# Vacuum robot for 300 mm wafers

## Who needs it
Builders of cluster tools need a robot that carries wafers between stations inside a vacuum chamber. They qualify one sample, then order by yearly contract. A stopped robot stops the whole tool.

## What it must do
- Carry two wafers. Either can enter a station while the other stays in the chamber.
- Payload: 1 kg at each wafer position.
- Reach 600 mm from robot axis to wafer centre, straight through the port, at any bearing.
- Turn with both wafers inside an 800 mm circle; 180° in 3 s.
- Repeat within ±0.1 mm.
- Keep wafers in place through an emergency stop or mains failure.
- Hold its height without power, pumped or vented.

## Chamber and tool
- Station wafer plane: 315 mm above the chamber floor. Either wafer must go 10 mm above and below it.
- Chamber lid: 410 mm above the floor. Room below the floor: 720 mm, in air.
- Floor opening: 311 mm square, corners cut to a 364 mm circle.
- Eight M8 threads from above at (±105, ±178) and (±170, ±115); 8 mm dowels at (70, 179) and (-50, -179).
- Harness: 19-pin shell-20 power plug, 25-pole D-sub, two 6 mm air tubes at 1 bar.
- Supply: 200 V, 500 W. The controller is separate.

## Limits
- Mass: 90 kg.
- Helium leak: 1 × 10⁻⁸ Pa·m³/s.
- Duty: day and night, 15 to 30 °C.
- Anything above the floor can be exchanged from above within an hour.

## Business
- 200 a year.
- Cost to make: under $18,000. Dedicated tooling: under $20,000.
- We are a precision machine builder with machining, sheet metal, clean assembly and leak testing. Suppliers cast, forge, mould, grind, plate, cut gears and build electronics.

# The design

## What the chamber does to the robot

Air under the floor pushes the sealed flange upward: 0.096 m² × 101 kPa = 9.7 kN, or 1.2 kN on each of eight M8 bolts. Wafers rest on friction alone. I estimate that rubber pads hold 0.35 g, so the pads set the loaded speed, not the motors.

At full stretch the arm, hands and 2 kg payload put about 50 N m of tilt on the shoulder, from estimated masses of 11, 4 and 2 kg.

## Getting a wafer straight through the port

| Choice | Option | Result |
|---|---|---|
| Arm | One 290 mm link and a 310 mm hand | With the wafer 400 mm out, the hand stands 46° across the port. Rejected |
| | Two links, 240 and 170 mm | Straight path. Chosen |
| Hands | Both on one linked wrist | Both wafers enter the station. Rejected |
| | A motor for each hand | One enters, the other points back. Chosen |
| Shoulder and elbow drives | Geared servos with rotary seals | Two running seals between air and vacuum. Rejected |
| | Direct-drive motors with a fixed can in the air gap | Static seals only. Chosen |
| Elbow motor | At the elbow | Over 2 kg and its heat ride on the arm. Rejected |
| | In the column, with a belt | Same drive as the shoulder. Chosen |

The elbow stops 120° from folded, which puts the wrist 357 mm out and the wafer centre at 357 + 310 = 667 mm. To turn, the wrist draws back 150 mm behind the axis. The wafer's far edge is then at 310 mm and the elbow's end at 325 mm. On the way the wrist passes the axis 240 - 170 = 70 mm to one side, and the hand turns 13° to keep the wafer on its line.

The idle hand points from the wrist across the axis, which keeps its wafer within 310 - 70 + 150 = 390 mm. A 200 mm lower link would pass the axis at 30 mm and need 430 mm, where the 800 mm circle leaves 400. Wrists limited to ±180° would send the wafer round the outside, 310 + 70 + 150 = 530 mm out, so they turn without limits.

The shoulder turns 330°. A stroke to 600 mm sweeps the lower link from about 36° to 135° beside the station's line. The 30° dead sector can block this on one elbow side only, so the other side serves that bearing.

## A column with one drive built twice

Two equal motor units stand end to end, the lower one upside down. Housings, heads, hubs, end rings and cans are shared, which serves the cost aim. The upper motor turns the outer shaft, the lower one a hollow inner shaft. Each has a 70 × 100 × 13 crossed roller bearing, which takes tilt in a single row.

The can is 0.5 mm stainless steel. Air presses it inward; a thin-cylinder estimate gives buckling near 1 MPa, against 0.2 MPa with cooling air.

## Lifting against the air

A welded bellows seals the lift without a sliding seal. At 110 mm effective diameter it pulls up with 0.0095 m² × 101 kPa = 960 N. The moving mass, about 50 kg, weighs 490 N, so the load is upward in vacuum and downward when vented. A preloaded bearing pair and a spring brake cover both.

The pads stand 279 and 300 mm above the floor at lift zero. Serving 305 to 325 mm needs lift positions from 5 to 46 mm; the range is -3 to 50 mm. Carriages 190 mm apart turn the 50 N m into about 130 N each, against 17.8 kN.

## Torque at each axis

A loaded stop takes 0.5 s from 95°/s, or 3.3 rad/s². Arm inertias are estimates; needs include both rated payloads.

| Axis | Needs | Has, rated |
|---|---|---|
| Lift | 960 - 490 = 470 N in vacuum, 490 N vented | 1,350 N; 0.64 N m × 2 × 2π / 5 mm, less losses |
| Shoulder | (1.4 + 2 × 0.67²) × 3.3 = 7.6 N m | 9 N m |
| Elbow | 3.6 N m to follow the shoulder's stop, plus 1.0 as the turn pulls at the bent elbow, less 0.2 from its cable coil; in a stop the other way the pull helps and the coil adds up to 0.4 | 4.4 N m, peak 10 |
| Each wrist | about 1.0 N m in the same stop | 1.45 N m; 0.5 × 54/18, less losses |

A 76-tooth pulley drives 38 teeth at the elbow, doubling speed and halving torque. The wrist motors hang near the elbow to keep their mass inboard. They run at 48 V, too low to strike a glow during pump-down.

Rubber stops catch shoulder and elbow 2° past their ranges. Nothing crosses the wrists, so they have no stops.

## Cables that turn without slip rings

Two bundles arch from the pillars to bars on the moving stack. Wrist cables climb a fixed 500 mm tube inside the inner shaft, where their length takes the shoulder's twist. At the elbow they are laced to a spiral of spring strip. Its estimated stress reaches 440 MPa at one end of the range, so it needs a life test.

Cooling air passes through both stator rooms, never the vacuum.

## Pieces without casting tools

At 200 a year, casting patterns would use up the tooling money, and casting pores trap gas. Billet, tube and sheet avoid both.

| Pieces | Material | Process and what it asks |
|---|---|---|
| Base, pillars, mounting plate, link plates | 6061-T6 | Routed from plate; the pillars' rounded backs and the lower link plate's step are milled |
| Links, covers, hand holders | 6061-T6 | Milled; rounded pockets open to one side |
| Housings, heads, hubs, arm pulleys | 6061-T6 | Turned, then drilled or milled |
| Shafts, end rings, bearing clamps | 304 | Turned; seats reached from the ends |
| Cans | 304 | Rolled, welded, ground across the seam |
| Column covers, connector box | 304 | Laser cut, rolled or bent |
| Forks | 304 | Laser cut, reamed, polished |
| Shoulder stop ring | 7075-T6 | Turned and milled |
| Handles, shims | S355 | Laser cut; bent or ground |
| Coil band | 301 spring steel | Laser cut, folded, rolled |
| Wafer pads | FKM | Moulded |

Motors, encoders, bearings, rails, ball screw, belts, bellows, terminals and seals are bought.

## Building it, and changing the arm

The lower drive, inner shaft and upper drive are stacked first, then bellows, lid and lift. Pillars follow, with four shims ground to the measured gaps. Base, cables and flange close the column, which is then leak tested.

The arm is finished on the bench with its belts set. It fits from above with six M5 and seven M4 screws, one plug and one clip, all under a cap with three screws. Pins then zero shoulder, elbow and wrists. A wrist belt change remains an overhaul job.

## Check against the brief

| Target | Verdict |
|---|---|
| Two wafers, one enters alone | Met: the idle wafer swings across the axis within 310 - 70 + 150 = 390 mm; the 800 mm circle leaves 400 |
| 1 kg each | Not shown: on estimates the elbow needs 3.6 + 1.0 - 0.2 = 4.4 of its 4.4 N m rated, with nothing to spare, though its 10 N m peak covers a stop. The arm's inertias and the motor's mean torque over a duty cycle must be worked out before release |
| Reach 600 mm, any bearing | Met: 667 mm maximum. Some bearings need the elbow to change sides, and with wafers aboard that takes the same 390 mm |
| 800 mm turning circle | Met: 2 × 325 = 650 mm while the elbow keeps its side, and 2 × 390 = 780 mm where it must change sides with wafers aboard |
| 180° in 3 s | Partly met: 180/95 + 0.5 = 2.4 s. From within 15° of mid-range the dead sector blocks a 180° turn; the elbow must then change sides, which is to be timed |
| ±0.1 mm | To be tested. Encoders sit ahead of the belts, so belt stretch goes unseen |
| Wafers stay put | To be tested: 0.29 g at full reach against an estimated 0.35 g |
| Holds height | Met: brake 1.27 N m × 2 × 2π / 5 mm = 3,190 N against 960 N |
| Wafer plane ±10 mm | Met for both forks |
| Lid 410 mm | Met: 366 mm at the top of the lift |
| 720 mm below floor | Met: 640 mm |
| Opening, bolts, dowels, harness | Met: 309 mm over the cover screws in the 311 mm opening, corners 358 in 364 mm; holes, plugs and air fittings are drawn to the brief's positions and types |
| 200 V, 500 W | Voltage met; power to be tested. Rated shaft power totals about 280 W |
| 90 kg | Met on a sum of the pieces, 79 kg without cables. To be weighed |
| Leak rate | To be tested |
| Continuous duty, 15 to 30 °C | To be tested. Wrist motors lose heat only through the link and trip at 80 °C |
| Exchange from above in an hour | Arm: to be tested. Missed for flange and shafts, which need the whole robot lifted out. Question to the buyer: may a spare robot, hoisted in whole, count as their exchange if the swap proves to take under an hour, though the harness plugs at the column's foot are reached only from below? |
| Cost and tooling | Not costed. Shared drives and stock material serve them, but both sums must be drawn up against $18,000 and $20,000 before release |
| 200 a year | To be tested by a pilot batch; no process here depends on larger runs |

The model that follows still has to be lifted out whole to change its flange or shafts. I will not release it before the buyer has answered on the spare robot, since a no would reopen the column.

design.py (build123d, millimetres) builds the pieces and their assembly, and ends with product, the parts list, where each made piece names the folder of its shop programs. Its other words: bodies: what moves as one, the first standing still; joins: how the copies of a body hold; joints: a tree, each at 0 in the pose drawn; stops: copies that meet at the end of a range; couples: gears, screws, belts and cables; springs: their two ends; cables: drawn only; order: each copy with the way it comes from, and how far; show: about six seconds of the product at work; stands: false if it is held, hung or bolted down; mounted: what a wall, door or bench holds; part_of: the larger machine; yearly: how many are made in a year; spec: the ratings, loads, sizes and flows of such a product; drives: what moves each axis; tools: tool points with their payload; unit: two parts of one bought reducer or screw; tolerances: datums, sizes and fits that matter, by piece. Part 1 of 6:

FILE: design.py
"""Five-axis vacuum wafer transfer robot: lift, shoulder, elbow and two coaxial wrists with a fork each."""

import functools
import math

from build123d import *


# ---- Axes, in the pose as drawn; angles count from +x, the connector side
LOWER_LINK, UPPER_LINK = 240, 170  # their difference lets the idle wafer swing across the axis inside the chamber
SHOULDER_ANGLE, ELBOW_ANGLE, HAND_ANGLE = -122, 101, -81
LIFT_RANGE = (-3, 50)
SHOULDER_SWING, ELBOW_SWING = 165, 120  # the controller's limits, each way; the elbow's from folded; the wrists have none
WAFER_X = 310  # from the wrist to the centre of a 300 mm wafer

# ---- Fits, holes and seals
FIT, PILOT_FIT, DISC_FIT = 0.04, 0.1, 0.3  # off the diameter of a bonded seat or close pilot, of a plain pilot, and of the top disc's
TIGHT, SLIP, LOOSE = 0.02, 0.03, 0.2  # a pressed pin's or ring's hole is so much smaller; a locating and a clocking pin's hole so much larger
LEAD_IN = 0.5
NIP = 0.5  # a clamped bearing ring stands so far proud of its seat: more than seat and ring can stray together
MAIN_NIP = 0.15  # and a main bearing's outer ring so far, in a seat of close depth: the rim of its clamp springs down onto the seat's face
LIP_GAP = 0.25  # between a dust lip and the hub that turns in it
PITCH = {3: 0.5, 4: 0.7, 5: 0.8, 6: 1, 8: 1.25}
TAP_DRILL = {3: 2.5, 4: 3.3, 5: 4.2, 6: 5}
CLEARANCE = {3: 3.4, 4: 4.5, 5: 5.5, 6: 6.6, 8: 9}
COUNTERBORE = {3: 6.5, 4: 8, 5: 9.5, 6: 11}
DRILL_POINT = 140
SEAL_DEEP, SEAL_WIDE, SPIGOT = 2.3, 3.8, 5  # seat of a 3 mm O-ring round a spigot


def polar(r, angle, at=(0, 0)):
    return at[0] + r * math.cos(math.radians(angle)), at[1] + r * math.sin(math.radians(angle))


def bolt_circle(d, count, start=0, at=(0, 0)):
    return [polar(d / 2, start + 360 * k / count, at) for k in range(count)]


def both_sides(*points):
    return [(x, side * y) for x, y in points for side in (1, -1)]


def four_corners(x, y, at=(0, 0)):
    return [(at[0] + u, at[1] + v) for u, v in both_sides((x, y), (-x, y))]


def top(points, z):
    """Places on a face that looks up."""
    return [Pos(x, y, z) for x, y in points]


def under(points, z):
    """Places on a face that looks down."""
    return [Pos(x, y, z) * Rot(180, 0, 0) for x, y in points]


def wall(angle, r, spots):
    """Places (across, z) on an upright face that looks toward the angle, r from the axis."""
    return [Rot(0, 0, angle) * Pos(r, across, z) * Rot(0, 90, 0) for across, z in spots]


def sunk(places, depth):
    return [p * Pos(0, 0, -depth) for p in places]


def within(frames, places):
    return [f * p for f in (frames if isinstance(frames, list) else [frames]) for p in places]


def seal_mouth(d, z, way):
    """Corners of a bore's mouth in the face z (way 1: it looks up) with its O-ring seat, from the bore outward."""
    floor = z - way * SEAL_DEEP
    return [(d / 2, floor, LEAD_IN), (d / 2 + SEAL_WIDE, floor), (d / 2 + SEAL_WIDE, z)]


# ---- Column
BODY_D, COVER_T, COVER_GAP, SEAM_Z = 305, 1, 0.5, 252
COVER_R = BODY_D / 2 - COVER_T
BASE_T, BASE_CORNER_D = 12, 358
BASE_HOLES = {9: bolt_circle(328, 4, 45), 6.6: bolt_circle(328, 4, 40) + bolt_circle(328, 4, 50)}
PLATE_Z, PLATE_T = 640, 18
PLATE_CORNERS = [(180, 160), (115, 190), (-115, 190), (-180, 130)]  # and their mirror images
PLATE_BORE, PLATE_EDGE = 170, 2
# The whole robot is lowered into its chamber by the handles, which then come off; the plate's underside seals on the chamber's floor.
CHAMBER_BOLTS = four_corners(105, 178) + four_corners(170, 115)  # M8, from above into the floor
CHAMBER_DOWELS = [(70, 179), (-50, -179)]  # they fit one way round only
CHAMBER_CORD, CHAMBER_GROOVE = 5.33, (7, 4.2)  # O-rings AS568-383 under the plate and AS568-382 under the disc
CHAMBER_SEAL_OUT, CHAMBER_SEAL_BEND, DISC_SEAL_D = 8, 12, 330  # the lower groove lies 8 outside the base plate's outline, the floor's opening 3
DISC_Z = PLATE_Z + PLATE_T
DISC_D, DISC_T, DISC_SPIGOT, DISC_BORE, DISC_EDGE = 356, 17, 2, 76, 1
DISC_SCREWS = bolt_circle(316, 8, 22.5)[:-1] + [polar(158, -27.5)]  # inside its seal; one is out of step, so that the disc fits one way round only
HANDLE_W, HANDLE_T, HANDLE_H, HANDLE_BEND = 20, 5, 65, 8
HANDLE_END, HANDLE_FOOT, HANDLE_GRIP, HANDLE_SCREW = 150, 128, 108, 141  # from its middle
HANDLES = both_sides((16, 156))
HANDLE_SCREWS = [(x + side * HANDLE_SCREW, y) for x, y in HANDLES for side in (1, -1)]
SEAM_SCREW_ANGLE, SEAM_SCREW_Z = 4, (42, 240, 439, 576)
STRAP_ANGLE, STRAP_SCREW_Z, STRAP_W, STRAP_T, STRAP_END = 20.5, (230, 246, 258), 12, 4, 7
NOTCH_ANGLE, NOTCH_W = 7.7, 5
NICK_Z, NICK = (109, 168), (2, 3)  # in the front cover's upright edges
WINDOW_W, WINDOW_Z = 88, (22, 98)
BOX_X, BOX_T, BOX_BEND, BOX_WING_X = 122, 2, 2, 142  # the panel's back, its sheet, and the front of its wings
BOX_POST, BOX_POST_Y, BOX_POST_SCREW_X = (25, 10, 84), 40, (-7, 7)  # two posts back the panel from floor to roof: depth, width, height
BOX_POSTS = both_sides((BOX_X - BOX_POST[0] / 2, BOX_POST_Y))
BOX_POST_SCREWS = [(x + u, y) for x, y in BOX_POSTS for u in BOX_POST_SCREW_X]
BOX_SCREW_Z = (29, 91)  # in the panel's corners
BOX_SCREWS = [(side * BOX_POST_Y, z) for z in BOX_SCREW_Z for side in (1, -1)]
POWER_AT, POWER_FLANGE, POWER_HOLES, POWER_BORE = (14, 47), 38, 29.4, 29  # MIL-DTL-5015 shell 20
SIGNAL_AT, SIGNAL_HOLES, SIGNAL_CUT, JACK_POST_H = (8, 81), 47, (42, 11), 5  # D-sub 25
AIR_AT, AIR_THREAD = [(-24, 38), (-24, 62)], 12
POWER_SCREWS = four_corners(POWER_HOLES / 2, POWER_HOLES / 2, POWER_AT)
SIGNAL_SCREWS = [(SIGNAL_AT[0] + side * SIGNAL_HOLES / 2, SIGNAL_AT[1]) for side in (1, -1)]
BOARD_AT, BOARD_SIZE, BOARD_T, POST_H = (58, -78), (84, 60), 1.6, 8
BOARD_HOLES = four_corners(BOARD_SIZE[0] / 2 - 4, BOARD_SIZE[1] / 2 - 4)
BOARD_POSTS = [(BOARD_AT[0] + x, BOARD_AT[1] + y) for x, y in BOARD_HOLES]
BATTERY_AT, BATTERY_EARS = (65, 85), 34
BATTERY_SCREWS = [(BATTERY_AT[0] + side * BATTERY_EARS, BATTERY_AT[1]) for side in (1, -1)]
EARTH_AT, EARTH_WASHER_T = (88, 52), 0.5
BOARD_PLUGS = {"output": (0, 19), "ring encoders": (-17, -22), "wrist encoders": (11, -22), "lift encoder": (-33, 0), "low limit": (-12, -11), "high limit": (2, -11), "cell": (33, 0)}

# ---- Cable clips: on each side one bundle rises along the pillar, and arches over to a bar on the motor stack
CLIP_W, CLIP_T, CLIP_LINER, CLIP_TAIL = 12, 0.8, 1.5, 6  # P-clips DIN 3016
CLIP_REACH = {5: 11.5, 7: 12, 11: 13.5, 12: 13.5}  # for each size, from the bundle's axis to the screw
POWER_CLIP_D, SIGNAL_CLIP_D, LEAD_CLIP_D, ARM_CLIP_D = 12, 11, 5, 7  # their bundles are 12.7, 11.8, 5 and 7.4 across
PILLAR_CLIP_Y, PILLAR_CLIP_Z = 139.5, (130, 330, 548)
BAR_W, BAR_T, BAR_Z, BAR_ANGLE, BAR_FLAT = 20, 8, (298, 548), 24, 104
BAR_SCREW_Z, BAR_CLIP_Z = 8, (525, 306)  # its screw's height in each bearing head; the clips of the bundle and of its longest lead

# ---- Pillars and lift
PILLAR_W, PILLAR_T, SEAT = 70, 20, 2.5
PILLAR_Y = COVER_R - PILLAR_T  # its inner face; rail and bridge sit SEAT deep in it
PILLAR_SCREWS = [(x, -141) for x in (-24, 0, 24)]
FRAME_SCREWS = PILLAR_SCREWS + [(-x, -y) for x, y in PILLAR_SCREWS]
FRAME_DOWELS = [(x, -141) for x in (-12, 12)]  # in the master pillar only; the other follows the carriage, in the play of its screws
RAIL_Z, RAIL_L, RAIL_W, RAIL_T, RAIL_H, RAIL_SINK = 450, 360, 20, 17.5, 30, 8.5  # profile rail, size 20
RAIL_HOLES = [60 * (k - 2.5) for k in range(6)]
SLIDER_Z, SLIDER_W, SLIDER_L, SLIDER_HOLES = 95, 44, 50.5, four_corners(16, 18)  # the steel body of a rail's carriage
SENSOR_W, SENSOR_L, SENSOR_HOLES, SENSOR_GAP, SENSOR_LEAD = 12, 30, (-9, 9), 1, 1  # it trips SENSOR_LEAD before the buffer is met
SENSOR_SIGHT = 4  # across its gap it sees the carriage's steel this far ahead of its middle
SENSOR_X = (SLIDER_W + SENSOR_W) / 2 + SENSOR_GAP
BRIDGE_Z, BRIDGE_T, BRIDGE_W, BRIDGE_SCREW_X, BRIDGE_SCREW_SEAT = 60, 25, 70, 22, 142
BRIDGE_TOP = BRIDGE_Z + BRIDGE_T
SCREW_Z = BRIDGE_TOP + NIP
THRUST = (15, 32, 9)  # angular contact bearing 7002: bore, outside, width
CAP_D, CAP_BORE, CAP_T, CAP_SCREWS = 54, 26, 5, bolt_circle(42, 4, 45)
SPACER_D, SPACER_L, LOCK_NUT_L, LOCK_NUT_ROOM = 19, 10, 7, 30
SCREW_D, SCREW_LEAD, SCREW_L, SCREW_JOURNAL, SCREW_END_D = 20, 5, 140, 36, 12
NUT_D, NUT_L, NUT_FLANGE_D, NUT_FLANGE_T, NUT_SINK = 36, 41, 58, 10, 4
NUT_SCREWS = [polar(23.5, a) for a in (0, 45, 135, 180, 225, 315)]  # ball nut DIN 69051
BUFFER_D, BUFFER_L, BUFFER_STUD = 20, 30, 10  # a pair takes the drive's peak in 6 mm; nothing else meets within 12
LOW_BUFFERS, HIGH_BUFFERS = both_sides((0, 41)), bolt_circle(188, 2)
NUT_Z = BRIDGE_TOP + BUFFER_L - LIFT_RANGE[0] + NUT_SINK
LIFT_MOTOR_X, LIFT_MOTOR_SQUARE, LIFT_MOTOR_PILOT, LIFT_SHAFT_D = -95.6, 60, 50, 14  # 60 mm servo flange
LIFT_MOTOR_SCREWS = bolt_circle(70, 4, 45)
MOTOR_PLATE_T, MOTOR_PLATE_W, MOTOR_PLATE_ENDS = 6, 124, (-128, 26)
TENSION_TRAVEL, BELT_SLACK = 3, 6.5  # the lift motor slides so much further in, to let its belt over the flanges
MOTOR_PLATE_SCREWS = four_corners(12, 52, (-12, 0))  # beside pulley and belt, where a key reaches them
LIFT_TEETH, LIFT_BELT_TEETH, LIFT_BELT_W, LIFT_PULLEY = (24, 48), 75, 15, (8, 1.5, 17)  # pulley: hub, flange, face
LIFT_KEYS = (5, 3, 16), (4, 2.5, 20)  # parallel keys DIN 6885 A of motor and screw: side, depth in the shaft, length

# ---- Motor stack: two equal halves, the lower upside down; heights from its middle
STACK_Z, STACK_D, STATOR_D = 430, 180, 150
MIDDLE_H, MIDDLE_WEB, MIDDLE_BORE, RING_T, HOUSING_H, HEAD_H = 44, 8, 50, 6, 66, 30
HOUSING_Z = MIDDLE_H / 2 + RING_T
HEAD_Z = HOUSING_Z + HOUSING_H + RING_T
HEAD_TOP = HEAD_Z + HEAD_H
STATOR_Z, STATOR_L, STATOR_BORE, WINDING = 14, 25, 116.2, 7.5
ROTOR_D, ROTOR_BORE = 113.6, 98
CAN_D, CAN_T, CAN_SEAT, CAN_GROOVE = 115.8, 0.5, 8, (118.9, 2.65)
TIE_SCREWS, TIE_SINK, TIE_HOLE = bolt_circle(168, 6, 30), 19, 7
PORT_X, PORT_Z, PORT_D, PORT_SEAT, PORT_FLANGE, PORT_SCREW = 87, 50, 16, (21.2, 1.5), (44, 24, 5), 16.5
AIR_PORT_AT = (0, 7.5), (180, 50)  # angle, height: cooling air passes the windings from one to the other
CABLE_WINDOW_X, CABLE_WINDOW_D = 58, 30
ENCODER_D, ENCODER_BORE, ENCODER_T, ENCODER_Z, READER_ANGLE, READER_SCREWS = 100, 78, 8, 6, 60, both_sides((65, 11))
HEAD_D, HEAD_FLAT, HEAD_BORE, HEAD_ROOM = 210, 91, 92, 11
MAIN_BEARING = (70, 100, 13)  # crossed roller bearing of both drives and the elbow
BEARING_Z = HEAD_Z + HEAD_ROOM
CLAMP_D, CLAMP_T, CLAMP_SCREWS = 124, 5, bolt_circle(112, 8, 22.5)
FLANGE_D, FLANGE_T, FLANGE_BORE, FLANGE_SCREWS = 164, 10, 84, bolt_circle(150, 6)
BELLOWS_D, BELLOWS_FOLDS, BELLOWS_TOP_D, BELLOWS_TOP_T, BELLOWS_SEAL_D, BELLOWS_SCREWS = (95, 125), 12, 136, 12, 120, bolt_circle(108, 6)
BELLOWS_SINK = 3  # into the disc
SENSOR_Z = [STACK_Z + end + way * (SLIDER_Z + SLIDER_L / 2 + SENSOR_SIGHT - SENSOR_LEAD) for end, way in zip(LIFT_RANGE, (-1, 1))]
BELLOWS_Z = (STACK_Z + HEAD_TOP + FLANGE_T, DISC_Z + BELLOWS_SINK - BELLOWS_TOP_T)
SIDE_PLATE_W, SIDE_SCREW_X, SIDE_SCREW_Z, SLIDER_SINK = 100, 41, 18, 5.2
SHIM_T, SHIM_W = 1, 20
SIDE_PLATE_T = PILLAR_Y + SEAT - RAIL_H - HEAD_FLAT - SHIM_T
LID_D, LID_L, LID_BORE, LID_FLAT, LID_PORT_Z = 104, 56, 64, 47, 28
SLEEVE_D, SLEEVE_FLANGE_D, SLEEVE_SPIGOT_D, SLEEVE_SCREWS = 72, 104, 50, bolt_circle(86, 4, 45)
SLEEVE_L = STACK_Z - HEAD_TOP - LID_L - NUT_Z
GUIDE_TUBE, TUBE_FOOT_T, TUBE_FOOT_SCREWS = (14, 16, 500), 4, bolt_circle(74, 3, 60)  # it shields the wrist cables from the turning shaft
TUBE_HUB, TUBE_HUB_TOP = (24, 8), 30  # its socket is 36 long
TUBE_STEADY = (16.2, 21, 10)  # a plain bush in the top of the inner shaft centres its upper end: bore, outside, length

# ---- The shoulder's stop: a lug on the rotor hub meets a slider, which lies between two long rubber buffers in a ring
STOP_OVERRUN = 2  # the stops of shoulder and elbow are met so many degrees past the range
LUG_FLANGE_D, LUG_FLANGE_T, LUG_H, LUG_ANGLE, LUG_ROOT = 108, 2, 7, 12, 4.5
STOP_RING, STOP_RING_H, STOP_FLOOR, STOP_TURN = (40, 56.5), 27, 3, 22.5  # radii; STOP_TURN sets its screws between those of the bearing clamp
STOP_GROOVE, STOP_GROOVE_ANGLE, STOP_GROOVE_CORNER = (41.5, 54.5), 208, 3.5
STOP_WINDOW, STOP_WINDOW_ANGLE = (44.5, 51.5), 90  # in the groove's floor, for the slider's tongue
STOP_SCREWS, STOP_SCREW_SINK = both_sides(polar(50.5, 112.5), polar(50.5, 157.5)), 6.5
STOP_SLIDER_ANGLE, STOP_PLAY, TONGUE_H = 36, 0.4, 10
TONGUE_ANGLE = 2 * (180 - SHOULDER_SWING - STOP_OVERRUN) - LUG_ANGLE
# 74 long each, a buffer takes the stretched arm from full speed, 9.4 J, in 22 degrees with 57 N m, and with the rated payloads, 15.4 J, in 27 degrees with 77 N m.
STOP_BUFFER, STOP_PRELOAD = (10, 20), 0.3  # section; degrees that it is drawn into the slider

# ---- Shafts
SHAFT_D, SHAFT_TOP = 68, 750
SHAFT_BORE, COLLAR_D, COLLAR_T, PILOT = 44, 78, 5, 3
SHAFT_SCREWS, SHAFT_DOWEL, SHOULDER_DOWEL = bolt_circle(58, 6), [polar(29, 30)], [polar(29, 210)]
HUB_WEB, HUB_BORE = 12, 70
STEADY_BEARING, STEADY_FLOAT = (35, 47, 7), 0.5  # 6807 between the two shafts, free to slide so far each way
INNER_D, INNER_BORE, INNER_Z, INNER_TOP = 40, 20, 476, 770
INNER_HOLES = bolt_circle(27.5, 8)
INNER_DOWEL, INNER_SCREWS = INNER_HOLES[:1], INNER_HOLES[1:]
SPINDLE_D, SPINDLE_BORE, SPINDLE_WEB = 44, 36, 8

# ---- Belts, round-tooth 5 mm
BELT_PITCH, BELT_BACK, BELT_LAND = 5, 1.17, 0.57
GROOVE_D, GROOVE_DEEP, TIP_RADIUS = 3, 2.06, 0.6  # HTD 5M without flank play: the belt's own tooth, with rounded tips
RIM = 2  # on a pulley's radius before its teeth are cut
ARM_TEETH, ARM_BELT_TEETH, ARM_BELT_W, ARM_PULLEY_W, ARM_PULLEY_Z = (76, 38), 156, 20, 22, 10
IDLER_AT, IDLER_D, IDLER_THROW = (175, 23), 32, 3  # half a turn of its stud takes up 4 mm of belt
WRIST_TEETH, WRIST_BELT_TEETH, WRIST_BELT_W, WRIST_PULLEY = (18, 54), 90, 9, (11.5, 1, 10)
BELT_FLANGE_D, BELT_FLANGE_T, BELT_FLANGE_HUB, BELT_FLANGE_SCREWS = 90, 0.8, (70, 2.2), bolt_circle(56, 4, 45)
SHOULDER_FLANGE_D, SHOULDER_FLANGE_SEAT, SHOULDER_FLANGE_SCREWS = 126, (91, 108), bolt_circle(100, 6)  # one on each face of the shoulder pulley
ELBOW_FLANGE_D, ELBOW_FLANGE_T, ELBOW_FLANGE_R = 68, 1.2, 16.5  # under the elbow pulley; the radius of its screws

# ---- Lower link; heights from its underside
LOWER_Z, LOWER_H, LOWER_R, LOWER_WAIST, LOWER_KINKS = 757, 50, 85, 96, (70, 190)
LINK_PLATE_T, LINK_EDGE = 4, 1.5
LINK_WALL, LINK_SCREW_IN, LOWER_ROOF, LOWER_FLOOR = 11, 5.5, 10, 8
SHOULDER_HUB_D, SHOULDER_HUB_T = 120, 10
SHOULDER_PILOT_D, ARM_SCREWS = 80, bolt_circle(100, 8, 22.5)
SHOULDER_HATCH_D, SHOULDER_CAP_D, SHOULDER_CAP_T, SHOULDER_CAP_SCREWS = 124, 146, 2, bolt_circle(136, 3, 60)
CHANNEL_X, CHANNEL_W, CHANNEL_DEEP = (40, 152), 30, 7.5  # cable way in the roof
TRAY_X, TRAY_W, TRAY_T, TRAY_SCREWS, TRAY_BOSS = (19.5, 78), 54, 3, both_sides((70, 21)), (10, 3)  # it keeps the cables off the shoulder pulley
SOCKET_X, SOCKET_SIZE, SOCKET_SCREWS = (46, 66), (16, 10), both_sides((54, 12))  # under the hatch
PLUG_SIZE = (14, 14, 7)  # length, width, height; it passes the tube's steady bush
TRAY_CLIP_AT = (SOCKET_X[0] - PLUG_SIZE[0] - 0.5 - CLIP_W / 2, 0)  # this clip takes the cables' weight and twist, and bars the plug's way out
CLIP_AT = (162, -12)  # and this one holds them ahead of their coil
TRAY_CLIP_SCREW, CLIP_SCREW = ((x, y + CLIP_REACH[ARM_CLIP_D]) for x, y in (TRAY_CLIP_AT, CLIP_AT))
LOWER_OPENING, COIL_ROOM_R = (140, 280, 76), 72  # from, to, width; idler and clip are reached through it, and the coil breathes in it
MASTER_D, MASTER_DEEP = 6, 6  # a pin of this size zeroes shoulder and elbow
SHOULDER_MASTER = (80, -90.5)  # it drops through the lower link's wall into the top disc in the pose as drawn
ELBOW_MASTER = (100, 63)  # and through the upper link's wall into the lower link when the arm is folded
LOWER_COVER_X, LOWER_COVER_H = (132, 234), (13, 27)  # where the shallow and the deep part begin, and their depths
COVER_FLOOR, COVER_WALL, COVER_LUG, COVER_NOTCH = 3, 13, 4, 9
VENT_D, LOWER_VENT, UPPER_VENT = 40, (160, -54), (150, 0)
ELBOW = (LOWER_LINK, 0)
LOWER_PLATE_SCREWS = both_sides((30, 84.5), *(polar(LOWER_R - LINK_SCREW_IN, a) for a in (115, 160)))
LOWER_COVER_SCREWS = both_sides((150, LOWER_WAIST - LINK_SCREW_IN)) + [polar(LOWER_R - LINK_SCREW_IN, a, ELBOW) for a in (68, 0, -68)]

# ---- Elbow
ELBOW_RING_D, ELBOW_RING_T = 167, 6
ELBOW_PILOT_D, ELBOW_SEAT_D, ELBOW_BEARING_Z, ELBOW_RING_SCREWS = 104, 154, 8, bolt_circle(118, 6)
STOP_R, STOP_PIN, STOP_SLOT, STOP_BOSS = 70, (8, 30), (9, 16), (63, 20, 14)  # boss: its inner face, width, and the pin's seat in it
STOP_CORD, STOP_POCKET = (15, 12, 27), (14, 26, 4)  # a rubber buffer at each end of the slot: width, height, length; its pocket: width, length, corner
COLLAR_H, COLLAR_SKIRT = 29, 10
COLLAR_ROOF, COLLAR_PILOT_D, ELBOW_BORE, ELBOW_NECK_D, ELBOW_SINK = 8, 60, 24, 54, 30
ELBOW_SCREWS, ELBOW_DOWEL = bolt_circle(40, 6), [polar(25, 30)]
COLLAR_LONG_SCREWS = [polar(71.5, a) for a in (85, 130, 180, 230, 275)]
COLLAR_SHORT_SCREWS = both_sides(polar(71.5, 20))

# ---- The elbow's cable coil: a spiral of spring strip winds and unwinds with the elbow, and carries the cables 3 clear of the cover's floor
BAND_T, BAND_W, BAND_BEND, BAND_FLAT = 0.8, 10, 3.2, 1  # a flat of BAND_FLAT lies between two rolled bends
COIL_START_R, COIL_RADII = 52, (48, 47, 46, 40, 39, 37, 35, 31, 29, 28)  # quarter turns; over the range they keep 6 apart and within a radius of 70, at 440 MPa or less
BAND_ROLLS = [(r, 90) for r in COIL_RADII] + [(20, 60), (11, 45)]  # the last two curl in to the inner foot
BAND_TAILS, BAND_FOOT, BAND_SCREW = (20, 24), 12, 8.5  # outer and inner straight end; how far a foot and its screws reach from the strip
INNER_FOOT_ANGLE = 300  # on the elbow pulley, between whose counterbores the screws stand
COIL_START = (ELBOW_ANGLE - SHOULDER_ANGLE + INNER_FOOT_ANGLE - sum(angle for _, angle in BAND_ROLLS)) % 360
OUTER_FOOT_SCREWS = [(COIL_START_R + BAND_SCREW, y) for y in (-4, -15)]  # seen from the elbow toward the coil's start
INNER_FOOT_SCREWS, ELBOW_FLANGE_SCREWS = ([polar(ELBOW_FLANGE_R, INNER_FOOT_ANGLE + side * angle) for side in (1, -1)] for angle in (30, 150))
LACING = (2.2, 0.3)

# ---- Upper link; heights from its underside
UPPER_Z, UPPER_H, UPPER_R, WRIST_R = 843, 64, 82, 60
UPPER_COVER_H, UPPER_COVER_CLEAR = 27, 87
UPPER_ROOF, UPPER_ROOM_R, WRIST_BOSS_X, WRIST_BOSS_Z = 8, 66, 110, 41
UPPER_OPENING = (104, 208, 60)
WRIST = (UPPER_LINK, 0)
LINK_DOWELS = [polar(74, 155), polar(WRIST_R - LINK_SCREW_IN, 0, WRIST)]  # the first locates the link on its plate, the second clocks it
UPPER_TAPER = math.degrees(math.asin((UPPER_R - WRIST_R) / UPPER_LINK))
UPPER_COVER_SCREWS = both_sides(*(polar(run, -UPPER_TAPER, polar(UPPER_R - LINK_SCREW_IN, 90 - UPPER_TAPER)) for run in (64, 131)), polar(WRIST_R - LINK_SCREW_IN, 35, WRIST))
ELBOW_BEARING_TOP = LOWER_Z + LOWER_H + ELBOW_BEARING_Z + MAIN_BEARING[2] - UPPER_Z

# ---- Wrists and their motors
WRIST_BEARING, HAND_BEARING, MOTOR_BEARING = (60, 90, 13), (25, 37, 7), (8, 16, 4)
WRIST_CLAMP_D, WRIST_BORE, WRIST_CLAMP_SCREWS = 110, 82, bolt_circle(100, 8, 22.5)
WRIST_BEARING_TOP = UPPER_H - CLAMP_T
WRIST_COLLAR_D, HAND_COLLAR_D, HAND_BORE = 68, 28.5, 33
HAND_WAVE, MOTOR_WAVE = (31, 36.5, 0.4, 2), (12.5, 15.7, 0.15, 1)  # wave washers on the floating outer rings: bore, outside, strip, fitted height
LOWER_HAND_SCREWS, LOWER_HAND_DOWEL = bolt_circle(49, 6), [polar(24.5, 30)]
UPPER_HAND_SCREWS, UPPER_HAND_DOWEL = bolt_circle(14, 3), [polar(7, 60)]
ZERO_X, ZERO_D = 75, 4  # with both hands pointing at the elbow, a pin drops through them into the link, and the encoders are zeroed
WRIST_MOTORS = both_sides((43, 36))
MOTOR_D, MOTOR_H, MOTOR_FLOOR, MOTOR_EARS, MOTOR_SCREWS = 68, 27, 2.5, (86, 46, 6), four_corners(37, 18)
MOTOR_SCREW_SINK, THERMISTOR_AT, LEAD_BUSH = 3.5, (25, 45), (1.2, 2.5, 4)  # bush: hole, shank, flange
SMALL_STATOR_D, SMALL_STATOR_Z, SMALL_STATOR_L, SMALL_WINDING, SMALL_GAP_D, SMALL_ROTOR_BORE = 60, 8, 10, 4.5, 43, 33
MOTOR_LID_D, MOTOR_LID_T, MOTOR_BOSS, MOTOR_LIP_D, SMALL_ENCODER_SCREWS = 62, 2, 5, 13, bolt_circle(28, 2, 90)
MOTOR_Z = UPPER_H - UPPER_ROOF - MOTOR_H
MOTOR_PULLEY_L = WRIST_PULLEY[0] + 2 * WRIST_PULLEY[1] + WRIST_PULLEY[2]
WRIST_BELT_Z = (MOTOR_Z - LEAD_IN - WRIST_PULLEY[1] - WRIST_PULLEY[2] / 2, MOTOR_Z - LEAD_IN - MOTOR_PULLEY_L + WRIST_PULLEY[1] + WRIST_PULLEY[2] / 2)
WRIST_PULLEY_Z = [z - WRIST_PULLEY[2] / 2 for z in WRIST_BELT_Z]
ENCODER_ROOM = (48, 116, 5)

# ---- Hands
HAND_Z, HOLDER_T, TONGUE_T = (66, 83), (14, 16), (6, 10)  # lower, upper; heights from the upper link's underside
HOLDER_END, HOLDER_TIP, TONGUE_X = 155, 50, 115
HUB_X, HUB_H, HUB_BLEND = 22, 30, 6
HUB_POCKET_D, HUB_POCKET_Z = 26, 14
FORK_T, FORK_CLAMP_T = 3, 4
FORK_CORNERS = [(193, 0, 25), (205, 24, 40), (228, 46, 20), (354, 46, 5), (362, 54, 5), (362, 68, 4), (187, 68, 12), (152, 50, 12), (116, 50, 3)]  # x, y, radius
FORK_SCREWS, FORK_DOWELS = both_sides((126, 36), (144, 36)), both_sides((135, 20))
PADS, PAD_D, PAD_T = both_sides((205, 56), (352, 58)), 6, 1
PAD_HOLE, PAD_BARB, PAD_RECESS = 3.2, 4.2, (5, 1.4)


# ======== Shared features

def chamfered(profile):
    """The corners (r, z) of a turned section; a third number chamfers that corner."""
    points = []
    for before, corner, after in zip(profile[-1:] + profile[:-1], profile, profile[1:] + profile[:1]):
        if len(corner) == 2:
            points.append(corner)
            continue
        for other in (before, after):
            share = corner[2] / math.dist(corner[:2], other[:2])
            points.append(tuple(c + (o - c) * share for c, o in zip(corner[:2], other[:2])))
    return points


def turned(profile):
    with BuildSketch(Plane.XZ) as section:
        Polygon(*chamfered(profile), align=None)
    return section.sketch


def ring_section(bore, d, z0, z1, edge=0):
    corners = [(bore / 2, z0), (d / 2, z0), (d / 2, z1), (bore / 2, z1)]
    return [(r, z, edge) if edge and r else (r, z) for r, z in corners]


class SteppedHole(BasePartObject):
    """A hole down -z from each place, given by the corners (diameter, depth) of its wall."""

    def __init__(self, *corners):
        points = [(0, 0, -corners[0][1])] + [(d / 2, 0, -depth) for d, depth in corners]
        if corners[-1][0]:
            points.append((0, 0, -corners[-1][1]))
        super().__init__(Solid.revolve(Face(Wire.make_polygon(points)), 360, Axis.Z), mode=Mode.SUBTRACT)


def drill_point(d):
    return d / 2 / math.tan(math.radians(DRILL_POINT / 2))


def plain_hole(d, depth):
    SteppedHole((d, 0), (d, depth))


def blind_hole(d, depth):
    SteppedHole((d, 0), (d, depth), (0, depth + drill_point(d)))


def tapped_hole(size, depth):
    core, drilled = TAP_DRILL[size], depth + 1.6 * PITCH[size]
    SteppedHole((size, 0), (size, depth), (core, depth), (core, drilled), (0, drilled + drill_point(core)))


def counterbored_hole(size, depth, sink):
    SteppedHole((COUNTERBORE[size], 0), (COUNTERBORE[size], sink), (CLEARANCE[size], sink), (CLEARANCE[size], depth))


def countersunk_hole(size, depth):
    head = 2.24 * size  # ISO 10642
    SteppedHole((head, 0), (CLEARANCE[size], (head - CLEARANCE[size]) / 2), (CLEARANCE[size], depth))


def port(angle, r, z, depth):
    """A sealed opening and two M4 threads in a flat, for a terminal."""
    with Locations(*wall(angle, r, [(0, z)])):
        SteppedHole((PORT_SEAT[0], 0), PORT_SEAT, (PORT_D, PORT_SEAT[1]), (PORT_D, depth))
    with Locations(*wall(angle, r, [(PORT_SCREW, z), (-PORT_SCREW, z)])):
        tapped_hole(4, 8.5)


def pitch_r(teeth):
    return teeth * BELT_PITCH / (2 * math.pi)


def tip_r(teeth):
    return round(pitch_r(teeth) - BELT_LAND, 2)


def groove_centres(teeth):
    return bolt_circle(2 * (tip_r(teeth) - GROOVE_DEEP) + GROOVE_D, teeth)


def tooth_outline(teeth, span_r=GROOVE_D / 2):
    """Flat tips between two radii, and an arc of that radius from one tooth to the next."""
    tip, step = tip_r(teeth), 360 / teeth
    corner_r, root, reach = tip - TIP_RADIUS, groove_centres(teeth)[0][0], GROOVE_D / 2 + TIP_RADIUS
    half = math.degrees(math.acos((corner_r**2 + root**2 - reach**2) / (2 * corner_r * root)))
    x, y = polar(corner_r, half)
    flank = math.degrees(math.asin(y / (span_r + TIP_RADIUS)))
    centre = x + y / math.tan(math.radians(flank))
    foot, shoulder, crest = (polar(TIP_RADIUS, angle, (x, y)) for angle in (-flank, (half - flank) / 2, half))
    arcs = [[(u, -v) for u, v in (crest, shoulder, foot)], [(foot[0], -foot[1]), (centre - span_r, 0), foot], [foot, shoulder, crest], [crest, polar(tip, step / 2), polar(tip, step - half)]]
    return Face(Wire([Edge.make_three_point_arc(*arc).rotate(Axis.Z, k * step) for k in range(teeth) for arc in arcs]))


def grooves(teeth, z):
    """All that is cut from a pulley's rim."""
    with BuildSketch(Plane.XY.offset(z)) as sketch:
        Circle(tip_r(teeth) + 2 * RIM)
        add(tooth_outline(teeth), mode=Mode.SUBTRACT)
    return sketch.sketch


def tangent_angle(r, point):
    """Where the upper tangent from a point meets a circle about the origin."""
    return math.degrees(math.atan2(point[1], point[0]) + math.acos(r / math.hypot(*point)))


def raised(sketch, z):
    return Pos(0, 0, z) * sketch


def slot_outline(start, end, width):
    with BuildSketch() as sketch:
        with Locations(((start + end) / 2, 0)):
            SlotOverall(end - start, width)
    return sketch.sketch


def sector(radii, angle, corner=0):
    """A part of a ring, evenly about +x."""
    with BuildSketch() as sketch:
        with BuildLine():
            for r in radii:
                CenterArc((0, 0), r, -angle / 2, angle)
            for side in (1, -1):
                Line(*(polar(r, side * angle / 2) for r in radii))
        make_face()
        if corner:
            fillet(sketch.vertices(), corner)
    return sketch.sketch


def taper_outline(r0, r1, length):
    """Two round ends joined by their tangents."""
    angle = 90 - math.degrees(math.asin((r0 - r1) / length))
    a, b, c, d = polar(r0, angle), polar(r1, angle, (length, 0)), polar(r1, -angle, (length, 0)), polar(r0, -angle)
    with BuildSketch() as sketch:
        with BuildLine():
            Line(a, b)
            ThreePointArc(b, (length + r1, 0), c)
            Line(c, d)
            ThreePointArc(d, (-r0, 0), a)
        make_face()
    return sketch.sketch


def cut_off(outline, x0, x1, radius=0):
    """What lies of an outline between x0 and x1, its new corners rounded."""
    with BuildSketch() as sketch:
        add(outline)
        with Locations(((x0 + x1) / 2, 0)):
            Rectangle(x1 - x0, 2 * BODY_D, mode=Mode.INTERSECT)
        if radius:
            fillet([v for v in sketch.vertices() if min(abs(v.X - x0), abs(v.X - x1)) < 0.001], radius)
    return sketch.sketch


# ======== Column

def base_outline(out=0):
    with BuildSketch() as sketch:
        Rectangle(BODY_D + 2 * out, BODY_D + 2 * out)
        Circle(BASE_CORNER_D / 2 + out, mode=Mode.INTERSECT)
        if out:
            fillet(sketch.vertices(), CHAMBER_SEAL_BEND + out)
    return sketch.sketch


def make_base_plate():
    with BuildPart() as plate:
        extrude(base_outline(), BASE_T)
        for d, points in BASE_HOLES.items():
            with Locations(*top(points, BASE_T)):
                plain_hole(d, BASE_T)
        with Locations(*under(FRAME_SCREWS, 0)):
            counterbored_hole(6, BASE_T, 6.5)
        with Locations(*under(BOX_POST_SCREWS, 0)):
            counterbored_hole(5, BASE_T, 5.5)
        for d, points in ((5 + SLIP, FRAME_DOWELS), (4, [EARTH_AT]), (3, BOARD_POSTS + BATTERY_SCREWS)):
            with Locations(*top(points, BASE_T)):
                plain_hole(d, BASE_T)
    return plate.part


def seam_places(angle, r, heights):
    return [p for side in (1, -1) for p in wall(angle + side * SEAM_SCREW_ANGLE, r, [(0, z) for z in heights])]


def make_pillar():
    """It stands at -y; z = 0 is the floor."""
    with BuildPart() as pillar:
        with BuildSketch(Plane.XY.offset(BASE_T)):
            Circle(COVER_R)
            with Locations((0, -PILLAR_Y - PILLAR_T)):
                Rectangle(PILLAR_W, 2 * PILLAR_T, mode=Mode.INTERSECT)
            with Locations((0, -PILLAR_Y)):
                Rectangle(RAIL_W + 0.1, 2 * SEAT, mode=Mode.SUBTRACT)
        extrude(amount=PLATE_Z - BASE_T)
        with Locations((0, -PILLAR_Y, BRIDGE_Z + BRIDGE_T / 2)):
            Box(PILLAR_W, 2 * SEAT, BRIDGE_T + 0.1, mode=Mode.SUBTRACT)
        with Locations(*under(PILLAR_SCREWS, BASE_T), *top(PILLAR_SCREWS, PLATE_Z)):
            tapped_hole(6, 16.5)
        with Locations(*under(FRAME_DOWELS, BASE_T), *top(FRAME_DOWELS, PLATE_Z)):
            blind_hole(5 - TIGHT, 10)
        with Locations(*wall(90, -PILLAR_Y - SEAT, [(0, RAIL_Z + z) for z in RAIL_HOLES])):
            tapped_hole(5, 9)
        with Locations(*wall(90, -PILLAR_Y, [(-SENSOR_X, z + hole) for z in SENSOR_Z for hole in SENSOR_HOLES])):
            tapped_hole(3, 6)
        with Locations(*wall(-90, COVER_R, [(side * BRIDGE_SCREW_X, BRIDGE_Z + BRIDGE_T / 2) for side in (1, -1)])):
            counterbored_hole(6, PILLAR_T, COVER_R - BRIDGE_SCREW_SEAT)
        with Locations(*seam_places(-90, COVER_R, SEAM_SCREW_Z)):
            tapped_hole(4, 8.5)
        with Locations(*(p for angle, side in ((0, -1), (180, 1)) for p in wall(angle, PILLAR_W / 2, [(side * PILLAR_CLIP_Y, z) for z in PILLAR_CLIP_Z]))):
            tapped_hole(5, 8)
    return pillar.part


def plate_outline():
    with BuildSketch() as sketch:
        Polygon(*PLATE_CORNERS, *((x, -y) for x, y in reversed(PLATE_CORNERS)), align=None)
    return sketch.sketch


def chamber_groove():
    with BuildSketch() as sketch:
        add(base_outline(CHAMBER_SEAL_OUT + CHAMBER_GROOVE[0]))
        add(base_outline(CHAMBER_SEAL_OUT), mode=Mode.SUBTRACT)
    return sketch.sketch


def make_mounting_plate():
    with BuildPart() as plate:
        extrude(plate_outline(), PLATE_T)
        chamfer(plate.edges().group_by(Axis.Z)[-1], PLATE_EDGE)
        SteppedHole((PLATE_BORE + 2 * LEAD_IN, -PLATE_T), (PLATE_BORE, LEAD_IN - PLATE_T), (PLATE_BORE, 0))
        extrude(chamber_groove(), CHAMBER_GROOVE[1], dir=(0, 0, 1), mode=Mode.SUBTRACT)
        revolve(turned(ring_section(DISC_SEAL_D, DISC_SEAL_D + 2 * CHAMBER_GROOVE[0], PLATE_T - CHAMBER_GROOVE[1], PLATE_T)), Axis.Z, mode=Mode.SUBTRACT)
        for d, points in ((CLEARANCE[8], CHAMBER_BOLTS), (8 + SLIP, CHAMBER_DOWELS), (5 + SLIP, FRAME_DOWELS), (6, HANDLE_SCREWS + HIGH_BUFFERS)):
            with Locations(*top(points, PLATE_T)):
                plain_hole(d, PLATE_T)
        with Locations(*top(FRAME_SCREWS, PLATE_T)):
            counterbored_hole(6, PLATE_T, 8.5)
        with Locations(*under(DISC_SCREWS, 0)):
            counterbored_hole(6, PLATE_T, 6.5)
    return plate.part


BELLOWS_ROOM_D = BELLOWS_TOP_D + 1


def make_top_disc():
    with BuildPart() as disc:
        revolve(turned([(DISC_BORE / 2, -DISC_SPIGOT), ((PLATE_BORE - DISC_FIT) / 2, -DISC_SPIGOT), ((PLATE_BORE - DISC_FIT) / 2, 0), (DISC_D / 2, 0, DISC_EDGE),
                        (DISC_D / 2, DISC_T, DISC_EDGE), (DISC_BORE / 2, DISC_T, DISC_EDGE)]), Axis.Z)
        with Locations(*under([(0, 0)], -DISC_SPIGOT)):
            plain_hole(BELLOWS_ROOM_D, DISC_SPIGOT + BELLOWS_SINK)
        with Locations(*under(DISC_SCREWS, 0)):
            tapped_hole(6, 10.5)
        with Locations(*top(BELLOWS_SCREWS, DISC_T)):
            counterbored_hole(5, DISC_T - BELLOWS_SINK, 5.5)
        with Locations(*within(Rot(0, 0, SHOULDER_ANGLE), top([SHOULDER_MASTER], DISC_T))):
            blind_hole(MASTER_D + SLIP, MASTER_DEEP)
    return disc.part


HANDLE_PATH = [(-HANDLE_END, HANDLE_T / 2), (-HANDLE_FOOT, HANDLE_T / 2), (-HANDLE_GRIP, HANDLE_H - HANDLE_T / 2)]
HANDLE_PATH += [(-x, z) for x, z in reversed(HANDLE_PATH)]


def bent_strip(path, thickness, radius):
    """The edge of a strip that follows the path, its bends of that inner radius."""
    with BuildSketch() as sketch:
        with BuildLine():
            FilletPolyline(*path, radius=radius + thickness / 2)
        trace(line_width=thickness)
    return sketch.sketch


def make_handle():
    with BuildPart() as handle:
        extrude(Plane.XZ * bent_strip(HANDLE_PATH, HANDLE_T, HANDLE_BEND), HANDLE_W / 2, both=True)
        with Locations(*top([(HANDLE_SCREW, 0), (-HANDLE_SCREW, 0)], HANDLE_T)):
            plain_hole(CLEARANCE[6], HANDLE_T)
    return handle.part


COVER_ANGLE = 90 - math.degrees(COVER_GAP / 2 / COVER_R)  # each half shell reaches so far from +x
LOWER_COVER_Z, UPPER_COVER_Z = (BASE_T + COVER_GAP / 2, SEAM_Z - COVER_GAP / 2), (SEAM_Z + COVER_GAP / 2, PLATE_Z - COVER_GAP / 2)
WINDOW_ANGLE = math.degrees(math.asin(WINDOW_W / BODY_D))


def cover_holes(z0, z1):
    """(angle, z) of the screws in a half shell that reaches from z0 to z1."""
    rows = ((90 - SEAM_SCREW_ANGLE, SEAM_SCREW_Z), (STRAP_ANGLE, STRAP_SCREW_Z))
    return [(side * angle, z) for angle, heights in rows for z in heights if z0 < z < z1 for side in (1, -1)]


def shell_section(angle, z0, z1, more=0):
    return Rot(0, 0, angle) * turned(ring_section(2 * COVER_R - more, BODY_D + more, z0, z1))


def half_shell(z0, z1, openings=()):
    """openings: (from angle, to angle, from z, to z)."""
    with BuildPart() as shell:
        revolve(shell_section(-COVER_ANGLE, z0, z1), Axis.Z, 2 * COVER_ANGLE)
        for a0, a1, low, high in openings:
            revolve(shell_section(a0, low, high, 2), Axis.Z, a1 - a0, mode=Mode.SUBTRACT)
        with Locations(*(wall(angle, BODY_D / 2 + 1, [(0, z)])[0] for angle, z in cover_holes(z0, z1))):
            plain_hole(CLEARANCE[4], COVER_T + 2)
    return shell.part


NOTCH_HALF = math.degrees(NOTCH_W / BODY_D)
COVER_NOTCHES = [(a - NOTCH_HALF, a + NOTCH_HALF, UPPER_COVER_Z[1] - NOTCH_W, PLATE_Z) for a in (90 - NOTCH_ANGLE, NOTCH_ANGLE - 90)]
NICK_ANGLE = COVER_ANGLE - math.degrees(NICK[0] / COVER_R)
FRONT_OPENINGS = [(-WINDOW_ANGLE, WINDOW_ANGLE, *WINDOW_Z)] + [(*ends, z - NICK[1] / 2, z + NICK[1] / 2) for ends in ((NICK_ANGLE, 91), (-91, -NICK_ANGLE)) for z in NICK_Z]


def make_upper_cover():
    return half_shell(*UPPER_COVER_Z, COVER_NOTCHES)


def make_front_cover():
    return half_shell(*LOWER_COVER_Z, FRONT_OPENINGS)


def make_rear_cover():
    return half_shell(*LOWER_COVER_Z)


STRAP_Z = (STRAP_SCREW_Z[0] - STRAP_END, STRAP_SCREW_Z[-1] + STRAP_END)


def make_seam_strap():
    """It lies along y, its outer face at z = 0"""
    with BuildPart() as strap:
        with Locations((0, sum(STRAP_Z) / 2 - SEAM_Z, -STRAP_T / 2)):
            Box(STRAP_W, STRAP_Z[1] - STRAP_Z[0], STRAP_T)
        with Locations(*top([(0, z - SEAM_Z) for z in STRAP_SCREW_Z], 0)):
            plain_hole(4, STRAP_T)
    return strap.part


BOX_FACE, BOX_SIDE, BOX_SHELF_R = BOX_X + BOX_T, WINDOW_W / 2 + 1, COVER_R - 1  # panel's front, inside of the wings, rim of floor and roof
BOX_SHELF_W, BOX_WING_H = WINDOW_W - 4, WINDOW_Z[1] - WINDOW_Z[0] - 2 * BOX_BEND - 2


def panel_cutouts():
    """Seen from outside: across, z."""
    with BuildSketch() as sketch:
        with Locations(POWER_AT):
            Circle(POWER_BORE / 2 + 0.2)
        with Locations(SIGNAL_AT):
            RectangleRounded(*SIGNAL_CUT, 2)
            SlotCenterToCenter(SIGNAL_HOLES, CLEARANCE[3])
        with Locations(*AIR_AT):
            Circle(AIR_THREAD / 2 + 0.2)
        with Locations(*POWER_SCREWS):
            Circle(CLEARANCE[3] / 2)
    return sketch.sketch


def make_connector_box():
    """A panel with two wings, a floor and a roof folded forward; z = 0 is the floor that the robot stands on."""
    back, side = BOX_X + BOX_T / 2, BOX_SIDE + BOX_T / 2
    low, high = WINDOW_Z[0] - BOX_T / 2, WINDOW_Z[1] + BOX_T / 2
    with BuildPart() as box:
        extrude(Plane.XZ * bent_strip([(COVER_R, low), (back, low), (back, high), (COVER_R, high)], BOX_T, BOX_BEND), BOX_SHELF_W / 2, both=True)
        Cylinder(BOX_SHELF_R, 4 * high, mode=Mode.INTERSECT)
        wings = bent_strip([(BOX_WING_X, -side), (back, -side), (back, side), (BOX_WING_X, side)], BOX_T, BOX_BEND)
        extrude(raised(wings, sum(WINDOW_Z) / 2), BOX_WING_H / 2, both=True)
        extrude(Plane.YZ.offset(back) * panel_cutouts(), BOX_T, both=True, mode=Mode.SUBTRACT)
        with Locations(*wall(0, BOX_FACE, BOX_SCREWS)):
            plain_hole(CLEARANCE[3], BOX_T)
    return box.part


def make_box_post():
    """It stands on the base plate, and the panel lies on its front edge"""
    with BuildPart() as post:
        with BuildSketch():
            Rectangle(*BOX_POST[:2])
        extrude(amount=BOX_POST[2])
        with Locations(*under([(x, 0) for x in BOX_POST_SCREW_X], 0)):
            tapped_hole(5, 11)
        with Locations(*wall(0, BOX_POST[0] / 2, [(0, z - BASE_T) for z in BOX_SCREW_Z])):
            tapped_hole(3, 7.5)
    return post.part


def make_junction_board():
    with BuildPart() as board:
        with BuildSketch():
            Rectangle(*BOARD_SIZE)
            with Locations(*BOARD_HOLES):
                Circle(1.6, mode=Mode.SUBTRACT)
        extrude(amount=BOARD_T)
    return board.part


# ======== Lift

BRIDGE_L = 2 * (PILLAR_Y + SEAT)
BRIDGE_END_SCREWS = [p for angle in (-90, 90) for p in wall(angle, BRIDGE_L / 2, [(side * BRIDGE_SCREW_X, BRIDGE_T / 2) for side in (1, -1)])]

def make_screw_bridge():
    with BuildPart() as bridge:
        with BuildSketch():
            Rectangle(BRIDGE_W, BRIDGE_L)
        extrude(amount=BRIDGE_T)
        with Locations((0, 0, BRIDGE_T)):
            seat = 2 * THRUST[2] - NIP
            SteppedHole((THRUST[1] + 2 * LEAD_IN, 0), (THRUST[1], LEAD_IN), (THRUST[1], seat), (CAP_BORE, seat), (CAP_BORE, BRIDGE_T))
        with Locations(*top(CAP_SCREWS, BRIDGE_T)):
            tapped_hole(4, 8.5)
        with Locations(*top(LOW_BUFFERS, BRIDGE_T), *BRIDGE_END_SCREWS):
            tapped_hole(6, 14)
        with Locations(*under(MOTOR_PLATE_SCREWS, 0)):
            tapped_hole(5, 12)
    return bridge.part


BEARING_CAP = ring_section(CAP_BORE, CAP_D, 0, CAP_T, LEAD_IN)
SCREW_SPACER = ring_section(THRUST[0] + 0.1, SPACER_D, 0, SPACER_L, 0.3)


def make_bearing_cap():
    with BuildPart() as cap:
        revolve(turned(BEARING_CAP), Axis.Z)
        with Locations(*top(CAP_SCREWS, CAP_T)):
            countersunk_hole(4, CAP_T)
    return cap.part


def make_screw_spacer():
    with BuildPart() as spacer:
        revolve(turned(SCREW_SPACER), Axis.Z)
    return spacer.part


def tension_slots(points, width, slack=0):
    with BuildSketch() as sketch:
        with Locations(*((x - slack / 2, y) for x, y in points)):
            SlotCenterToCenter(TENSION_TRAVEL + slack, width)
    return sketch.sketch


MOTOR_FLANGE_SCREWS = [(LIFT_MOTOR_X + x, y) for x, y in LIFT_MOTOR_SCREWS]


def make_motor_plate():
    """It slides under the bridge to tension the belt."""
    with BuildPart() as plate:
        with BuildSketch():
            with Locations((sum(MOTOR_PLATE_ENDS) / 2, 0)):
                RectangleRounded(MOTOR_PLATE_ENDS[1] - MOTOR_PLATE_ENDS[0], MOTOR_PLATE_W, 5)
            add(tension_slots([(0, 0)], LOCK_NUT_ROOM, BELT_SLACK), mode=Mode.SUBTRACT)
            with Locations((LIFT_MOTOR_X, 0)):
                Circle(LIFT_MOTOR_PILOT / 2, mode=Mode.SUBTRACT)
            add(tension_slots(MOTOR_PLATE_SCREWS, CLEARANCE[5], BELT_SLACK), mode=Mode.SUBTRACT)
        extrude(amount=MOTOR_PLATE_T)
        with Locations(*top(MOTOR_FLANGE_SCREWS, MOTOR_PLATE_T)):
            plain_hole(5, MOTOR_PLATE_T)
    return plate.part


SLEEVE_WAIST, SLEEVE_SPIGOT_R = (FLANGE_T - NUT_SINK, SLEEVE_L - FLANGE_T), (SLEEVE_SPIGOT_D - PILOT_FIT) / 2
NUT_SLEEVE = [(NUT_D / 2, 0, LEAD_IN), (NUT_FLANGE_D / 2 + 1, 0), (NUT_FLANGE_D / 2 + 1, -NUT_SINK), (SLEEVE_FLANGE_D / 2, -NUT_SINK, LEAD_IN),
              (SLEEVE_FLANGE_D / 2, SLEEVE_L, LEAD_IN), (SLEEVE_SPIGOT_R, SLEEVE_L), (SLEEVE_SPIGOT_R, SLEEVE_L + PILOT - LEAD_IN, LEAD_IN),
              (NUT_D / 2 + 2, SLEEVE_L + PILOT - LEAD_IN), (NUT_D / 2 + 2, NUT_L), (NUT_D / 2, NUT_L)]


def make_nut_sleeve():
    """Its foot covers the low buffers."""
    with BuildPart() as sleeve:
        revolve(turned(NUT_SLEEVE), Axis.Z)
        revolve(turned(ring_section(SLEEVE_D, SLEEVE_FLANGE_D, *SLEEVE_WAIST)), Axis.Z, mode=Mode.SUBTRACT)
        with Locations(*under(NUT_SCREWS, 0)):
            tapped_hole(6, 12)
        with Locations(*top(SLEEVE_SCREWS, SLEEVE_L)):
            plain_hole(CLEARANCE[5], FLANGE_T)
        with Locations(*under(SLEEVE_SCREWS, -NUT_SINK)):  # for those screws and their driver
            plain_hole(COUNTERBORE[5], FLANGE_T)
    return sleeve.part


SIDE_PLATE_SCREWS, SIDE_PLATE_SLIDERS = four_corners(SIDE_SCREW_X, HEAD_Z + SIDE_SCREW_Z), [(x, y + z) for z in (SLIDER_Z, -SLIDER_Z) for x, y in SLIDER_HOLES]


def side_plate_window():
    with BuildSketch() as sketch:
        RectangleRounded(SIDE_PLATE_W - 40, 2 * SLIDER_Z - 80, 12)
    return sketch.sketch


def make_side_plate():
    """It lies along y; its upper face meets the heads' shims, its underside the rail's carriages."""
    with BuildPart() as plate:
        with BuildSketch():
            RectangleRounded(SIDE_PLATE_W, 2 * HEAD_TOP, 4)
            add(side_plate_window(), mode=Mode.SUBTRACT)
        extrude(amount=SIDE_PLATE_T)
        with Locations(*top(SIDE_PLATE_SCREWS, SIDE_PLATE_T)):
            plain_hole(CLEARANCE[6], SIDE_PLATE_T)
        with Locations(*top(SIDE_PLATE_SLIDERS, SIDE_PLATE_T)):
            counterbored_hole(5, SIDE_PLATE_T, SLIDER_SINK)
    return plate.part


def shim_outline():
    with BuildSketch() as sketch:
        RectangleRounded(SIDE_PLATE_W, SHIM_W, 2)
        with Locations((SIDE_SCREW_X, 0), (-SIDE_SCREW_X, 0)):
            Circle(CLEARANCE[6] / 2, mode=Mode.SUBTRACT)
    return sketch.sketch


def make_side_shim():
    """Each is ground to the gap that is measured between head and side plate, with the nut running free on its screw."""
    with BuildPart() as shim:
        extrude(shim_outline(), SHIM_T)
    return shim.part


# ======== Motor stack

def flats(x, *angles):
    """Takes off all beyond x in each of these directions."""
    with Locations(*(Rot(0, 0, angle) * Pos(x + BODY_D / 2, 0, 0) for angle in angles)):
        Box(BODY_D, BODY_D, BODY_D, mode=Mode.SUBTRACT)


BOTTOM_LID = [(0, PILOT - LID_L), (SLEEVE_SPIGOT_D / 2, PILOT - LID_L), (SLEEVE_SPIGOT_D / 2, -LID_L, LEAD_IN), (LID_D / 2, -LID_L, LEAD_IN), (LID_D / 2, -FLANGE_T),
              (FLANGE_D / 2, -FLANGE_T, LEAD_IN), (FLANGE_D / 2, 0, LEAD_IN), ((HEAD_BORE - PILOT_FIT) / 2, 0), ((HEAD_BORE - PILOT_FIT) / 2, SPIGOT, LEAD_IN), (FLANGE_BORE / 2, SPIGOT),
              (FLANGE_BORE / 2, -SPIGOT), (LID_BORE / 2, -SPIGOT), (LID_BORE / 2, FLANGE_T - LID_L), (0, FLANGE_T - LID_L)]


def make_bottom_lid():
    """It closes the vacuum under the lower drive, and takes the terminal of the wrist cables."""
    with BuildPart() as lid:
        revolve(turned(BOTTOM_LID), Axis.Z)
        with Locations((LID_FLAT, 0, -FLANGE_T)):
            Box(LID_D, LID_D, LID_L, align=(Align.MIN, Align.CENTER, Align.MAX), mode=Mode.SUBTRACT)
        port(0, LID_FLAT, -LID_PORT_Z, LID_FLAT - LID_BORE / 2 + 2)
        with Locations(*top(FLANGE_SCREWS, 0)):
            plain_hole(CLEARANCE[5], FLANGE_T)
        with Locations(*under(SLEEVE_SCREWS, -LID_L)):
            tapped_hole(5, 11.5)
        with Locations(*top(TUBE_FOOT_SCREWS, -SPIGOT)):
            tapped_hole(3, 7)
    return lid.part


TUBE_SEAT, TUBE_SEAT_R = 2 - TUBE_HUB[1], (GUIDE_TUBE[1] + PILOT_FIT) / 2
TUBE_FOOT = [(GUIDE_TUBE[0] / 2, -TUBE_HUB[1], LEAD_IN), (TUBE_HUB[0] / 2, -TUBE_HUB[1], LEAD_IN), (TUBE_HUB[0] / 2, 0), ((FLANGE_BORE - PILOT_FIT) / 2, 0, LEAD_IN),
             ((FLANGE_BORE - PILOT_FIT) / 2, TUBE_FOOT_T, 0.3), (TUBE_HUB[0] / 2, TUBE_FOOT_T), (TUBE_HUB[0] / 2, TUBE_HUB_TOP, LEAD_IN), (TUBE_SEAT_R, TUBE_HUB_TOP, LEAD_IN),
             (TUBE_SEAT_R, TUBE_SEAT), (GUIDE_TUBE[0] / 2, TUBE_SEAT)]


def make_tube_foot():
    with BuildPart() as foot:
        revolve(turned(TUBE_FOOT), Axis.Z)
        with Locations(*top(TUBE_FOOT_SCREWS, TUBE_FOOT_T)):
            countersunk_hole(3, TUBE_FOOT_T)
        with Locations(*top(bolt_circle(2 * TUBE_HUB[0], 3), TUBE_FOOT_T)):  # the lid is pumped out through them
            plain_hole(COUNTERBORE[5], TUBE_FOOT_T)
    return foot.part


def make_guide_tube():
    with BuildPart() as tube:
        revolve(turned(ring_section(*GUIDE_TUBE[:2], 0, GUIDE_TUBE[2])), Axis.Z)
    return tube.part


BEARING_HEAD = [(HEAD_BORE / 2, HEAD_ROOM + MAIN_BEARING[2]), (MAIN_BEARING[1] / 2, HEAD_ROOM + MAIN_BEARING[2]), (MAIN_BEARING[1] / 2, HEAD_ROOM + MAIN_NIP, LEAD_IN), (STATOR_D / 2, HEAD_ROOM + MAIN_NIP),
                *seal_mouth(STATOR_D, 0, -1), (HEAD_D / 2, 0, 1), (HEAD_D / 2, HEAD_H, 1), *seal_mouth(HEAD_BORE, HEAD_H, 1)[::-1]]
